**Diamond wire guide for wire-cut EDM, boxed as a spare**

**Who and why**
- Wire-cut spark-erosion shops wear out the closed round guides on both machine heads. They buy replacements singly.
- Volume: 8,000 boxed guides a year.

**The guide must**
- guide 0.25 mm brass wire at up to 20 N and 15° of taper, with 2 to 10 µm of play
- hold its guiding bore within 5 µm of the head's cone axis
- thread from either end, with the tip up to 0.75 mm off axis
- survive a jam in either direction until the wire breaks
- pass at least 0.7 l/min of flushing water to the work side at 15 bar
- show no bare metal within 4 mm of its work-side face
- live in deionised water, with monthly removal and ultrasonic or mild-acid cleaning

**Fixed on the machine** (measured forward from the plane where the cone is 8 mm across)
- Spigot: 60° included cone up to 0.7 mm; M6 x 0.5 thread from 1.2 to 3 mm, where the spigot ends; 4 mm water bore
- Flushing cup: 14 mm across up to 3 mm, narrowing evenly to 8 mm at 9.5 mm
- Key: two opposite prongs 1.9 mm wide, inner faces 10.4 mm apart, 0.5 N m

**The box must**
- show the guide unopened, carry its type and size, and stop it rattling
- stay within 36 mm square and 23 mm high, packed, without lid
- lock to others in a column, with our existing clear lid on top
- Lid: 29.4 mm bore; two opposite lugs 7.4 mm wide, inner faces on a 28.5 mm circle, 0.6 to 1.47 mm above its rim; tops slope 2° and tighten clockwise

**Maker**
- A precision tooling firm with machining, grinding, wire erosion, moulding, heat treatment and assembly. Outside suppliers cover castings, ceramics, springs, gem tooling, packaging and print.

**Design reasoning**

**What pulls on a part that never moves**

Bending a wire at 20 N through 15° puts 2 x 20 x sin 7.5° = 5 N sideways on the diamond. A jam is worse. Hard brass wire breaks at about 920 MPa x 0.049 mm² = 45 N, and that can come from either end. Water at 15 bar on a 3.3 mm die seat adds 13 N toward the nose. The key puts 0.5 N m on two prongs about 5.7 mm from the axis, or 44 N each.

**Steel at the head, plastic at the sparks**

An all-steel guide would bring bare metal right up to the work-side face. Plastic lugs would fail at the key. One 1.1 mm thick, loaded 0.6 mm from its root over only 1 mm of its depth, sees 44 x 0.6 / (1.1²/6) = 130 MPa. That is about the breaking strength of glass-filled PBT, but well under the yield of stainless 303, about 240 MPa. An all-plastic guide would also have to keep a cone true through monthly refitting.

So the rear 3.5 mm is a core of stainless 303 with the cone seat, the thread and four lugs beside two key notches. The rest is a body of PBT-GF30. The notches are 2 mm wide with floors 10.2 mm apart, which leaves the prongs 0.1 mm in total across their width and 0.1 mm at each floor. The rim is 12.5 mm across. A 25° flank takes the body down to 6.4 mm at the nose, inside the narrowing cup.

**Joining the two**

A glued body would depend on its glue in every cleaning bath, and a pressed one would hold by friction alone. I mould the body over the core instead. The lugs and a 16-sided ring stop it turning. Two grooves, with floors 8.4 mm apart, stop it pulling off. If water creeps under the whole ring, it pushes with 1.5 MPa x 73 mm² = 110 N, and a jam makes that 155 N. The groove faces offer about 4.1 mm², so they carry 38 MPa.

**Five microns from cone to bore**

A sliding die would miss the target at once: 0.02 mm of play lets it sit 10 µm off centre. Shifting a die into line and gluing it would depend on the glue through every acid bath.

The diamond is therefore brazed into a ring of stainless 304. The ring is ground outside while strung on a taut wire through the bore, then pressed into the body with 0.02 mm of interference. Its 3.3 mm seat is bored in the same chucking as the last cut on the cone seat. I allow 2 µm for the grinding and 2 µm for the boring, and each guide is clocked on a master spigot.

The stone is bought finished: 2 mm across, 1 mm thick, bore 0.255 mm. That gives 5 µm of play. Its bearing is 0.1 mm long and runs into rounded flanks, so a tapered wire bends over a curve and not an edge.

**A tip that meets no step**

The diamond's mouths are only 0.6 and 0.8 mm wide, too small to catch a tip 0.75 mm off axis. A ceramic lead-in lies on each side: a funnel with a 3 mm mouth at the rear, and a nose cap with a 2 mm mouth.

Each throat is 0.1 mm narrower than the diamond's mouth behind it, so an entering tip drops into a wider hole. Behind each throat a relief opens 0.1 mm wider than that mouth, so a leaving tip finds no step there either. The cap's throat is 0.7 mm against the funnel's 0.5 mm, because the wire leaves the nose at an angle. At 15° its edge is about 0.28 mm off axis at the end of the throat, where the wall stands at 0.35 mm.

Both lead-ins are zirconia, which insulates and resists wear. They are pressed from powder, fired, ground outside and polished in the cone.

**Water past a full bore**

The wire leaves only 0.002 mm² open in the diamond, so the water needs its own way through. Two square holes run along the wire to the nose face. They start 0.5 mm square and widen to 0.8 x 0.6 mm, which lets the mould pins draw. At 15 bar water reaches 55 m/s, and 0.5 mm² x 55 m/s x 0.65 is about 1 l/min. One hole would give half of that and miss the target.

**Keeping the stack in**

Cap, mounted diamond and funnel enter from the rear and rest on a shoulder in the nose. Water and jam together push with 58 N on 2.5 mm² of shoulder, or 23 MPa. A threaded retainer would need another piece and a thread in a small plastic wall. Instead a lip of the body is staked hot over the funnel's rim, down to a 2.9 mm hole. A jam toward the rear puts 45 N on 1.38 mm² of rim, or 33 MPa, even with no help from the press fit.

**A box that closes the one below**

If each box carries the lid's lugs in its underside, it closes the box beneath, and a column needs one lid. The neck is 28.4 mm across, with two bayonet ribs 29.2 mm across. The lugs reach 0.35 mm under them. The ribs slope by 2°, and the lugs wedge by 0.02 mm at the stop.

The box is injection moulded in clear polystyrene, 32 mm square and 20 mm high. Its lugs stand 0.45 mm proud in a recess of 14.7 mm radius. Stripping them off a core would force the wall out by 0.45 mm at each lug and could crack this brittle plastic. A slide reaches through a window in the wall and forms each lug's top. The corners are cored from below, as they would otherwise be about 8 mm thick.

A foam disc, 27 mm as cut, is squeezed into the well. An 8 mm pocket and a cross let it spread round the guide. At 12 mm thick it would reach the guide's rim and hide the whole flank, so it is 9 mm thick. That leaves the rear 5 mm of the guide in view. The foam grips only the nose, where the flank spreads the pocket by up to 0.85 mm a side.

The label is a 20 x 9 mm adhesive paper rectangle on the front wall. It is printed "DIAMOND GUIDE" over "0.25 mm". In capitals 1.5 mm high the upper line is about 17 mm long, so it fits. Foam and label are cut on steel-rule dies.

**Order of assembly**

1. Braze the diamond into its mount, wider mouth at the ring's lead. Grind the ring true to the bore.
2. Mould the body over the core. Finish cone seat and die seat in one chucking.
3. Drop in the cap, press in the mounted diamond lead first, add the funnel and stake the lip.
4. Check bore, runout, flow and threading from both ends.
5. Fit foam and label. Push the guide in upright, nose down, until its rear face is level with the neck. Laid in loosely at 45°, as the model shows it, it stands about 5.5 mm above the neck and the box cannot close.

**Check against the brief**

- Wire play: met, 5 µm.
- 20 N at 15° of taper: met. The wire clears the cap by 0.07 mm, and its 5 N puts only 1.5 MPa on the die seat.
- Bore to cone within 5 µm: to be tested; 4 µm expected, plus any shift from pressing and soaking, which has to be measured.
- Threading 0.75 mm off axis: to be tested. Both mouths catch the tip, as the smaller has a 1 mm radius, but the diamond's flank is blunt near its nose mouth. The staked lip overhangs the funnel's mouth by 0.05 mm, but at 1.45 mm from the axis.
- Jam: to be tested. 23 MPa on the shoulder, 33 MPa on the lip and 38 MPa at the grooves are within the plastic's strength, but glass-filled PBT stakes less readily than unfilled, so the lip's hold needs proof.
- Flow of 0.7 l/min: to be tested; about 1 l/min expected.
- Bare metal 4 mm from the nose: met, 5 mm. The mount lies nearer but is shut in.
- Spigot, cup and key: met. From the 8 mm plane, the cone seat runs to 0.8 mm and the thread from 1.15 to 3.2 mm. The nose, at 8.2 mm, has 9.2 mm of cup round its 6.4 mm. The key has the play given above.
- Water and cleaning: to be tested. Stainless 303 cuts a clean fine thread but resists acid less well than 304, so it is passivated.
- Box size: met, 32 mm square and 20 mm high with the guide pushed in.
- Visible guide: met. Its rear 5 mm show above the foam, and the label ends below the foam's top.
- Marking: met, type and size are printed on the label.
- Column and lid: to be tested. They fit as drawn, but the 0.02 mm wedge is finer than moulding tolerances. If first mouldings sit loose, the ribs' undersides must be lowered in the mould.
- Rattle: to be tested. The foam grips only 1.8 mm of the guide's length. The tapered flank may creep up out of the foam, but the box above stops it after 0.6 mm, where it still spreads the pocket by 0.57 mm a side. In the top box the lid must do this, so its inside height has to be checked.
- Volume of 8,000 a year: not shown. The time to grind, bore and clock each guide has to be worked out.

The weakest spot is the press fit. It strains the plastic by 0.6% for good, and only 0.46 mm of wall lies between the seat and each water hole. Its grip after long soaking needs a test.

design.py (build123d, millimetres) builds the pieces and their assembly, and ends with product, the parts list, where each made piece names the folder of its shop programs. Its other words: bodies: what moves as one, the first standing still; joins: how the copies of a body hold; joints: a tree, each at 0 in the pose drawn; loose: taken away before the rest moves; order: each copy with the way it comes from, and how far; show: about six seconds of the product at work; set: formed after fitting; part_of: the larger machine; yearly: how many are made in a year; spec: the ratings, loads, sizes and flows of such a product.

FILE: design.py

from math import radians, tan

from build123d import *


# Guide. Its axis is z, its rear face z = 0, and depths run toward the nose.
GUIDE_D = 12.5
RIM_LENGTH = 2
RIM_CHAMFER = 0.3
FLANK_ANGLE = 25  # a side

# Core
CORE_LENGTH = 3.5
RING_FLATS, RING_SIDES = 9.6, 16  # a polygon, and its size across the flats
LUGS_WIDTH = 4.2  # over a pair of lugs
NOTCH_WIDTH = 2
NOTCH_FLOORS = 10.2  # across both notches
MOUTH_CHAMFER = 0.3
CONE_D = 8  # the seat that centres the guide on the machine's spigot
CONE_ANGLE = 30  # a side
CONE_DEPTH = 1.1
LEAD_D = 6.7  # 45 degree lead into the thread
THREAD_D, THREAD_PITCH = 6, 0.5  # ISO metric fine M6 x 0.5, four turns
KEY_DEPTHS, KEY_WIDTH, KEY_FLOORS = (1.1, 2.9), 1.2, 8.4  # each side, a groove that locks the plastic on and a rebate that feeds it

# Die stack: cap, mounted diamond and funnel go in from the rear, onto a shoulder in the nose
SEAT_D = 3.3  # bored in one chucking with the finishing cut on the cone seat
STACK_DEPTH = 4.9
COLLAR_PLAY = 0.02  # of the two ceramics in the seat
COLLAR_LAND, COLLAR_RELIEF, COLLAR_CHAMFER = 0.2, 0.1, 0.1
FUNNEL_LENGTH, FUNNEL_THROAT, FUNNEL_MOUTH = 1.4, 0.5, 3
CAP_LENGTH, CAP_THROAT, CAP_MOUTH = 1.2, 0.7, 2  # clears the wire in a taper cut of 15 degrees
CAP_FLANGE, CAP_SPIGOT_D = 0.5, 2.4
MOUNT_D = SEAT_D + 0.02  # a press fit, ground true to the diamond's bore after brazing
MOUNT_LEAD, PRESS_ANGLE = 0.15, 30
DIE_D, DIE_LENGTH = 2, 1
BRAZE_PLAY = 0.02
BORE = 0.255  # for wire of 0.25
BEARING_LENGTH = 0.1
DIE_STEP = 0.1  # each mouth of the diamond is so much wider than the throat before it
DIE_DEPTH = STACK_DEPTH + FUNNEL_LENGTH
CAP_DEPTH = DIE_DEPTH + DIE_LENGTH
SHOULDER_DEPTH = CAP_DEPTH + CAP_FLANGE
GUIDE_LENGTH = CAP_DEPTH + CAP_LENGTH

# Body
SEAM_DEPTH, SEAM_STEP = 1, 0.05  # the parting line round the rim
FLOOR_D, FLOOR_DEPTH = 5.4, 3.6  # where the floor's cone begins
WELL_D, WELL_DEPTH = 3.6, 4.4
LIP_D, LIP_DEPTH = 2.9, 4.8  # staked hot over the funnel's rim
NOSE_HOLE_D = 2.5
FLUSH_SIZE, FLUSH_CIRCLE = 0.5, 4.8  # two square water holes along the wire, in line with the notches
FLUSH_OUTLET = (0.8, 0.6)  # their draft widens them to the nose face

# Box
BOX_WIDTH = 32
BOX_CORNER = 4
SHOULDER_Z = 17
BOX_HEIGHT = 20
BOX_WALL = 1.1
BOX_EDGE, FLOOR_FILLET = 0.3, 0.5
DRAFT, NECK_DRAFT = 0.5, 1
NECK_D = 28.4
BOX_BORE = 26.4
FLOOR_Z = 6
DECK = 1.5  # over the cored corners
SIDE_WEB = 14.4  # where the round wall runs into a flat side
RECESS_D, RECESS_DEPTH = 29.4, 3.6  # takes the neck of the next box in a stack
SKIRT_D = 31
RIB_PROUD, RIB_TOP, RIB_WIDTH, STOP_WIDTH = 0.4, 19.4, 9, 0.8  # bayonet ribs for the lid or the next box
RAMP_Z, RAMP_ANGLE = 18.45, 2  # a rib's underside, at its middle; it falls toward the stop
CATCH_PROUD, CATCH_Z, CATCH_WIDTH = 0.45, 0.6, RIB_WIDTH - 2 * STOP_WIDTH  # stacking lugs
CATCH_GRIP = 0.02  # at the stop they wedge so far under the ribs
WINDOW_TOP, WINDOW_CORNER = RIB_TOP - SHOULDER_Z + 0.1, 0.2  # a slide forms each lug's top through the wall, as the mould has no lifters

# Foam and label
FOAM_D, FOAM_THICKNESS = 27, 9  # as cut; the well squeezes it
CROSS_LENGTH, CROSS_WIDTH, CROSS_CORNER, CROSS_TURN = 17.5, 3, 0.5, 40  # cut right through
POCKET_D = 8  # takes the nose; for packing the guide is pushed in and spreads the cross
LABEL_WIDTH, LABEL_HEIGHT, LABEL_THICKNESS, LABEL_Z = 20, 9, 0.1, 9.7

GUIDE_AT = (0, -3.5, 21.3)
GUIDE_SWING, GUIDE_LEAN, GUIDE_ROLL = -2, 45, 36

ON_FLOOR = (Align.CENTER, Align.CENTER, Align.MIN)
HANGING = (Align.CENTER, Align.CENTER, Align.MAX)


def slope(angle):
    return tan(radians(angle))


def flank_r(depth):
    return GUIDE_D / 2 - (depth - RIM_LENGTH) * slope(FLANK_ANGLE)


CONE_END_R = CONE_D / 2 - (CONE_DEPTH - MOUTH_CHAMFER) * slope(CONE_ANGLE)
LEAD_DEPTH = CONE_DEPTH + (LEAD_D - THREAD_D) / 2


def make_envelope(length=GUIDE_LENGTH):
    """The outside that core and body share: rim, flank and the two key notches."""
    with BuildPart() as envelope:
        with BuildSketch(Plane.XZ):
            Polygon((0, 0), (0, -length), (flank_r(length), -length), (GUIDE_D / 2, -RIM_LENGTH),
                    (GUIDE_D / 2, -RIM_CHAMFER), (GUIDE_D / 2 - RIM_CHAMFER, 0), align=None)
        revolve(axis=Axis.Z)
        with PolarLocations(NOTCH_FLOORS / 2, 2, start_angle=90):
            Box(GUIDE_D, NOTCH_WIDTH, length, align=(Align.MIN, Align.CENTER, Align.MAX), mode=Mode.SUBTRACT)
    return envelope.part


def make_core_outside():
    envelope = make_envelope(CORE_LENGTH)
    with BuildPart() as core:
        with BuildSketch():
            RegularPolygon(RING_FLATS / 2, RING_SIDES, major_radius=False)
            Rectangle(LUGS_WIDTH, GUIDE_D + 1)
        extrude(amount=-CORE_LENGTH)
        add(envelope, mode=Mode.INTERSECT)
        with Locations([(0, 0, -depth) for depth in KEY_DEPTHS]), PolarLocations(KEY_FLOORS / 2, 2):
            Box(RING_FLATS, RING_FLATS, KEY_WIDTH, align=(Align.MIN, Align.CENTER, Align.MAX), mode=Mode.SUBTRACT)
    return core.part


def make_core():
    outside = make_core_outside()
    with BuildPart() as core:
        add(outside)
        with BuildSketch(Plane.XZ):  # chamfer, cone seat, step, lead and thread
            Polygon((0, 0), (0, -CORE_LENGTH), (THREAD_D / 2, -CORE_LENGTH), (THREAD_D / 2, -LEAD_DEPTH),
                    (LEAD_D / 2, -CONE_DEPTH), (CONE_END_R, -CONE_DEPTH), (CONE_D / 2, -MOUTH_CHAMFER),
                    (CONE_D / 2 + MOUTH_CHAMFER, 0), align=None)
        revolve(axis=Axis.Z, mode=Mode.SUBTRACT)
    return core.part


def make_body_outside():
    """The plastic with its flushing holes, but without the passage along its axis."""
    envelope, core = make_envelope(), make_core_outside()
    with BuildPart() as body:
        add(envelope)
        with BuildSketch(Plane.XY.offset(-SEAM_DEPTH)):
            Circle(GUIDE_D)
            Circle(GUIDE_D / 2 - SEAM_STEP, mode=Mode.SUBTRACT)
        extrude(amount=-RIM_LENGTH, mode=Mode.SUBTRACT)
        add(core, mode=Mode.SUBTRACT)
        for side in (1, -1):
            for depth, size in ((FLOOR_DEPTH, (FLUSH_SIZE, FLUSH_SIZE)), (GUIDE_LENGTH, FLUSH_OUTLET)):
                with BuildSketch(Plane.XY.offset(-depth)), Locations((0, side * FLUSH_CIRCLE / 2)):
                    Rectangle(*size)
            loft(mode=Mode.SUBTRACT)
    return body.part


FLOOR_CONE = [(0, -CORE_LENGTH), (FLOOR_D / 2, -CORE_LENGTH), (FLOOR_D / 2, -FLOOR_DEPTH)]
STAKED_LIP = [(WELL_D / 2, -WELL_DEPTH), (LIP_D / 2, -LIP_DEPTH), (LIP_D / 2, -STACK_DEPTH), (SEAT_D / 2, -STACK_DEPTH)]
NOSE_SHOULDER = [(SEAT_D / 2, -SHOULDER_DEPTH), (NOSE_HOLE_D / 2, -SHOULDER_DEPTH), (NOSE_HOLE_D / 2, -GUIDE_LENGTH), (0, -GUIDE_LENGTH)]


def make_body(passage=FLOOR_CONE + STAKED_LIP + NOSE_SHOULDER):
    outside = make_body_outside()
    with BuildPart() as body:
        add(outside)
        with BuildSketch(Plane.XZ):
            Polygon(*passage, align=None)
        revolve(axis=Axis.Z, mode=Mode.SUBTRACT)
    return body.part


def collar_bore(length, throat, mouth):
    """Cone, throat and a relief that is wider than the diamond's mouth: a wire from either end meets no ledge."""
    return [(mouth / 2, length), (throat / 2, COLLAR_LAND), (throat / 2, COLLAR_RELIEF), (throat / 2 + COLLAR_RELIEF, 0)]


COLLAR_R = (SEAT_D - COLLAR_PLAY) / 2
FUNNEL_BORE = collar_bore(FUNNEL_LENGTH, FUNNEL_THROAT, FUNNEL_MOUTH)
FUNNEL_OUTSIDE = [(COLLAR_R - COLLAR_CHAMFER, 0), (COLLAR_R, COLLAR_CHAMFER), (COLLAR_R, FUNNEL_LENGTH)]
CAP_BORE = collar_bore(CAP_LENGTH, CAP_THROAT, CAP_MOUTH)
CAP_OUTSIDE = [(COLLAR_R, 0), (COLLAR_R, CAP_FLANGE - COLLAR_CHAMFER), (COLLAR_R - COLLAR_CHAMFER, CAP_FLANGE),
               (CAP_SPIGOT_D / 2, CAP_FLANGE), (CAP_SPIGOT_D / 2, CAP_LENGTH)]


def make_collar(bore, outside):
    """A ceramic lead-in; z = 0 lies on the diamond."""
    with BuildPart() as collar:
        with BuildSketch(Plane.XZ):
            section = Polygon(*bore, *outside, align=None)
            fillet(section.vertices().group_by(Axis.X)[0], COLLAR_RELIEF)
        revolve(axis=Axis.Z)
    return collar.part


def make_funnel():
    return make_collar(FUNNEL_BORE, FUNNEL_OUTSIDE)


def make_nose_cap():  # keeps sparks off the mount; its flange lays the stack's load on the nose's shoulder
    return make_collar(CAP_BORE, CAP_OUTSIDE)


def make_die_mount():  # a stainless ring brazed round the stone; its lead marks the nose end
    with BuildPart() as mount:
        Cone(MOUNT_D / 2, MOUNT_D / 2 - MOUNT_LEAD * slope(PRESS_ANGLE), MOUNT_LEAD, align=HANGING)
        with Locations((0, 0, -MOUNT_LEAD)):
            Cylinder(MOUNT_D / 2, DIE_LENGTH - MOUNT_LEAD, align=HANGING)
        Hole((DIE_D + BRAZE_PLAY) / 2)
    return mount.part


def make_diamond_die():  # an hourglass bore with a short bearing
    with BuildPart() as die:
        with BuildSketch(Plane.XZ):
            with BuildLine():
                bearing = Line((BORE / 2, -BEARING_LENGTH / 2), (BORE / 2, BEARING_LENGTH / 2))
                rear = TangentArc(bearing @ 1, ((FUNNEL_THROAT + DIE_STEP) / 2, DIE_LENGTH / 2), tangent=(0, 1))
                nose = TangentArc(bearing @ 0, ((CAP_THROAT + DIE_STEP) / 2, -DIE_LENGTH / 2), tangent=(0, -1))
                Polyline(rear @ 1, (DIE_D / 2, DIE_LENGTH / 2), (DIE_D / 2, -DIE_LENGTH / 2), nose @ 1)
            make_face()
        revolve(axis=Axis.Z)
    return die.part


def make_rib():
    """The front bayonet rib, with its ramp and its stop."""
    end, stop = RIB_WIDTH / 2, STOP_WIDTH - RIB_WIDTH / 2
    with BuildPart() as rib:
        with BuildSketch(Plane.XZ):
            Polygon((-end, SHOULDER_Z), (stop, SHOULDER_Z), (stop, RAMP_Z + stop * slope(RAMP_ANGLE)),
                    (end, RAMP_Z + end * slope(RAMP_ANGLE)), (end, RIB_TOP), (-end, RIB_TOP), align=None)
        extrude(amount=BOX_WIDTH)
        Cylinder(NECK_D / 2 + RIB_PROUD, BOX_HEIGHT, align=ON_FLOOR, mode=Mode.INTERSECT)
        Cylinder(NECK_D / 2 - RIB_PROUD, BOX_HEIGHT, align=ON_FLOOR, mode=Mode.SUBTRACT)
    return rib.part


def make_catch():
    """A pad that centres on the neck of the box below, and meets its stop when the two stand square."""
    with BuildPart() as catch:
        with BuildSketch(Plane.XY.offset(CATCH_Z)):
            Rectangle(CATCH_WIDTH, SKIRT_D / 2, align=(Align.CENTER, Align.MAX))
            Circle(SKIRT_D / 2, mode=Mode.INTERSECT)
            Circle(RECESS_D / 2 - CATCH_PROUD, mode=Mode.SUBTRACT)
        extrude(amount=RECESS_DEPTH - CATCH_Z)
    return catch.part


def make_window(depth=BOX_WIDTH):
    """The rib's way through the pad. What is left under its sloping sill is the stacking lug."""
    end, sill = CATCH_WIDTH / 2 + WINDOW_CORNER, RAMP_Z - SHOULDER_Z + CATCH_GRIP
    with BuildPart() as window:
        with BuildSketch(Plane.XZ):
            outline = Polygon((-end, sill - end * slope(RAMP_ANGLE)), (end, sill + end * slope(RAMP_ANGLE)),
                              (end, WINDOW_TOP), (-end, WINDOW_TOP), align=None)
            fillet(outline.vertices(), WINDOW_CORNER)
        extrude(amount=depth)
    return window.part


def make_box():
    foot = BOX_WIDTH - 2 * SHOULDER_Z * slope(DRAFT)
    rib, catch, window = make_rib(), make_catch(), make_window()
    with BuildPart() as box:
        with BuildSketch(Plane.XY.offset(SHOULDER_Z)):
            RectangleRounded(BOX_WIDTH, BOX_WIDTH, BOX_CORNER)
        extrude(amount=-SHOULDER_Z, taper=DRAFT)
        fillet(box.edges().group_by(Axis.Z)[0], BOX_EDGE)
        with BuildSketch(Plane.XY.offset(SHOULDER_Z)):  # neck
            Circle(NECK_D / 2)
        extrude(amount=BOX_HEIGHT - SHOULDER_Z, taper=NECK_DRAFT)
        with BuildSketch(Plane.XY.offset(BOX_HEIGHT)):  # well
            Circle(BOX_BORE / 2)
        extrude(amount=FLOOR_Z - BOX_HEIGHT, taper=NECK_DRAFT, mode=Mode.SUBTRACT)
        fillet(box.edges().group_by(Axis.Z)[-1], BOX_EDGE)
        with BuildSketch():  # stacking recess
            Circle(RECESS_D / 2)
        extrude(amount=RECESS_DEPTH, taper=DRAFT, mode=Mode.SUBTRACT)
        fillet([e for e in box.edges().filter_by(GeomType.CIRCLE) if RECESS_DEPTH - 1 < e.center().Z < FLOOR_Z + 1], FLOOR_FILLET)
        with BuildSketch():  # cored corners
            RectangleRounded(foot - 2 * BOX_WALL, foot - 2 * BOX_WALL, BOX_CORNER - BOX_WALL)
            Circle(SKIRT_D / 2, mode=Mode.SUBTRACT)
            for turn in (0, 90):
                Rectangle(SIDE_WEB, BOX_WIDTH, rotation=turn, mode=Mode.SUBTRACT)
        extrude(amount=SHOULDER_Z - DECK, taper=DRAFT, mode=Mode.SUBTRACT)
        with PolarLocations(0, 2):
            add([rib, catch])
            add(window, mode=Mode.SUBTRACT)
    return box.part


def make_foam_plug():
    with BuildPart() as foam:
        with BuildSketch():
            Circle(FOAM_D / 2)
            Circle(POCKET_D / 2, mode=Mode.SUBTRACT)
            for turn in (0, 90):
                RectangleRounded(CROSS_LENGTH, CROSS_WIDTH, CROSS_CORNER, rotation=turn, mode=Mode.SUBTRACT)
        extrude(amount=FOAM_THICKNESS)
    return foam.part


def make_label():
    with BuildPart() as label:
        Box(LABEL_WIDTH, LABEL_HEIGHT, LABEL_THICKNESS, align=ON_FLOOR)
    return label.part


guide = Pos(GUIDE_AT) * Rot(Z=GUIDE_SWING) * Rot(X=GUIDE_LEAN) * Rot(Z=GUIDE_ROLL)
toward_nose = guide * Pos(0, 0, -CAP_DEPTH) * Rot(X=180)
front_wall = Pos(0, -BOX_WIDTH / 2 + (SHOULDER_Z - LABEL_Z) * slope(DRAFT), LABEL_Z) * Rot(X=90 + DRAFT)

if __name__ == "__main__":
    assembly = Compound(children=[
        Location() * make_box(),  # Box-1
        Pos(0, 0, FLOOR_Z) * Rot(Z=CROSS_TURN) * make_foam_plug(),  # Foam plug-1
        front_wall * make_label(),  # Label-1
        guide * make_core(),  # Core-1
        guide * make_body(),  # Body-1
        guide * Pos(0, 0, -DIE_DEPTH) * make_funnel(),  # Funnel-1
        toward_nose * make_die_mount(),  # Die mount-1
        guide * Pos(0, 0, -DIE_DEPTH - DIE_LENGTH / 2) * make_diamond_die(),  # Diamond die-1
        toward_nose * make_nose_cap(),  # Nose cap-1
    ])


def on_guide(depth, y=0):
    return [round(v, 2) for v in (guide * Pos(0, y, -depth)).position]


NOSE, REAR, ACROSS = list(-Plane(guide).z_dir), list(Plane(guide).z_dir), list(Plane(guide).x_dir)

product = {
    "name": "EDM diamond wire guide, bore 0.255, in its box",
    "yearly": 8000,
    "part_of": "wire-cut EDM machine",
    "pieces": {
        "Box": {"folder": "box", "material": "PS", "finish": "clear"},
        "Foam plug": {"folder": "foam_plug", "material": "foam", "finish": "black foam"},
        "Label": {"folder": "label", "material": "card", "finish": "#f6f6fa paper"},  # self-adhesive paper, printed DIAMOND GUIDE over 0.25 mm
        "Core": {"folder": "core", "material": "stainless steel 303", "finish": "stainless steel",
                 "threads": [{"male": False, "d": THREAD_D, "pitch": THREAD_PITCH, "from": [0, 0, -LEAD_DEPTH], "to": [0, 0, -CORE_LENGTH]}]},
        "Body": {"folder": "body", "material": "PBT-GF30", "finish": "#52c997 plastic", "set": True},
        "Funnel": {"folder": "funnel", "material": "ceramic ZrO2", "finish": "#d3d8d4 ceramic"},
        "Nose cap": {"folder": "nose_cap", "material": "ceramic ZrO2", "finish": "white ceramic"},
        "Die mount": {"folder": "die_mount", "material": "stainless steel 304", "finish": "stainless steel"},
        "Diamond die": {"bought": "single-crystal diamond wire die 2 x 1, bore 0.255, lapped", "material": "diamond", "finish": "clear", "grams": 0.011},
    },
    "bodies": {"box": ["Box-1", "Foam plug-1", "Label-1"],
               "guide": ["Core-1", "Body-1", "Funnel-1", "Die mount-1", "Diamond die-1", "Nose cap-1"]},
    "joins": [["Body-1", "Core-1", "overmould"], ["Diamond die-1", "Die mount-1", "braze"],  # active braze, in vacuum
              ["Die mount-1", "Body-1", "press"], ["Body-1", "Funnel-1", "stake"],
              ["Foam plug-1", "Box-1", "press"], ["Label-1", "Box-1", "glue"]],
    "joints": [{"name": "unpack", "type": "slide", "on": "box", "moves": "guide", "at": list(GUIDE_AT), "axis": [0, 0, 1], "range": [0, 10], "loose": True}],
    "order": [
        {"group": "die", "steps": [{"put": ["Die mount-1"]}, {"put": ["Diamond die-1"], "from": NOSE, "travel": 3}]},
        {"group": "guide", "steps": [
            {"put": ["Core-1"]},
            {"put": ["Body-1"], "from": NOSE, "travel": 9},  # it is moulded round the core, not pushed on
            {"put": ["Nose cap-1"], "from": REAR, "travel": 12},
            {"put": ["@die"], "from": REAR, "travel": 15},
            {"put": ["Funnel-1"], "from": REAR, "travel": 18}]},
        {"put": ["Box-1"]},
        {"put": ["Foam plug-1"], "from": [0, 0, 1], "travel": 16},
        {"put": ["Label-1"], "from": [0, -1, 0], "travel": 5},
        {"put": ["@guide"], "from": [0, 0, 1], "travel": 45}],
    "spec": {
        "size": [BOX_WIDTH, BOX_WIDTH, None],
        "mates": [["Core-1", f"M{THREAD_D}x{THREAD_PITCH}", on_guide(0), REAR]],
        # The loads and the flow are those of the guide screwed on the machine's head.
        "loads": [{"in": "Body-1", "bar": 15},
                  {"on": "Diamond die-1", "newtons": 5, "way": ACROSS, "at": on_guide(DIE_DEPTH + DIE_LENGTH / 2)},
                  {"on": "Diamond die-1", "newtons": 45, "way": NOSE, "at": on_guide(DIE_DEPTH)},  # a jammed wire, until it breaks
                  {"on": "Diamond die-1", "newtons": 45, "way": REAR, "at": on_guide(CAP_DEPTH)},  # the same on the lower head
                  {"on": "Core-1", "newtons": 45, "way": ACROSS, "at": on_guide(1, (NOTCH_FLOORS + GUIDE_D) / 4)}],
        "flows": [{"of": "water", "bar": 15, "in": on_guide(LEAD_DEPTH), "out": on_guide(GUIDE_LENGTH - 0.3, FLUSH_CIRCLE / 2), "bore": FLUSH_SIZE}]},
    "show": [{"move": {"unpack": 10}, "seconds": 3}, {"move": {"unpack": 0}, "seconds": 3}],
}
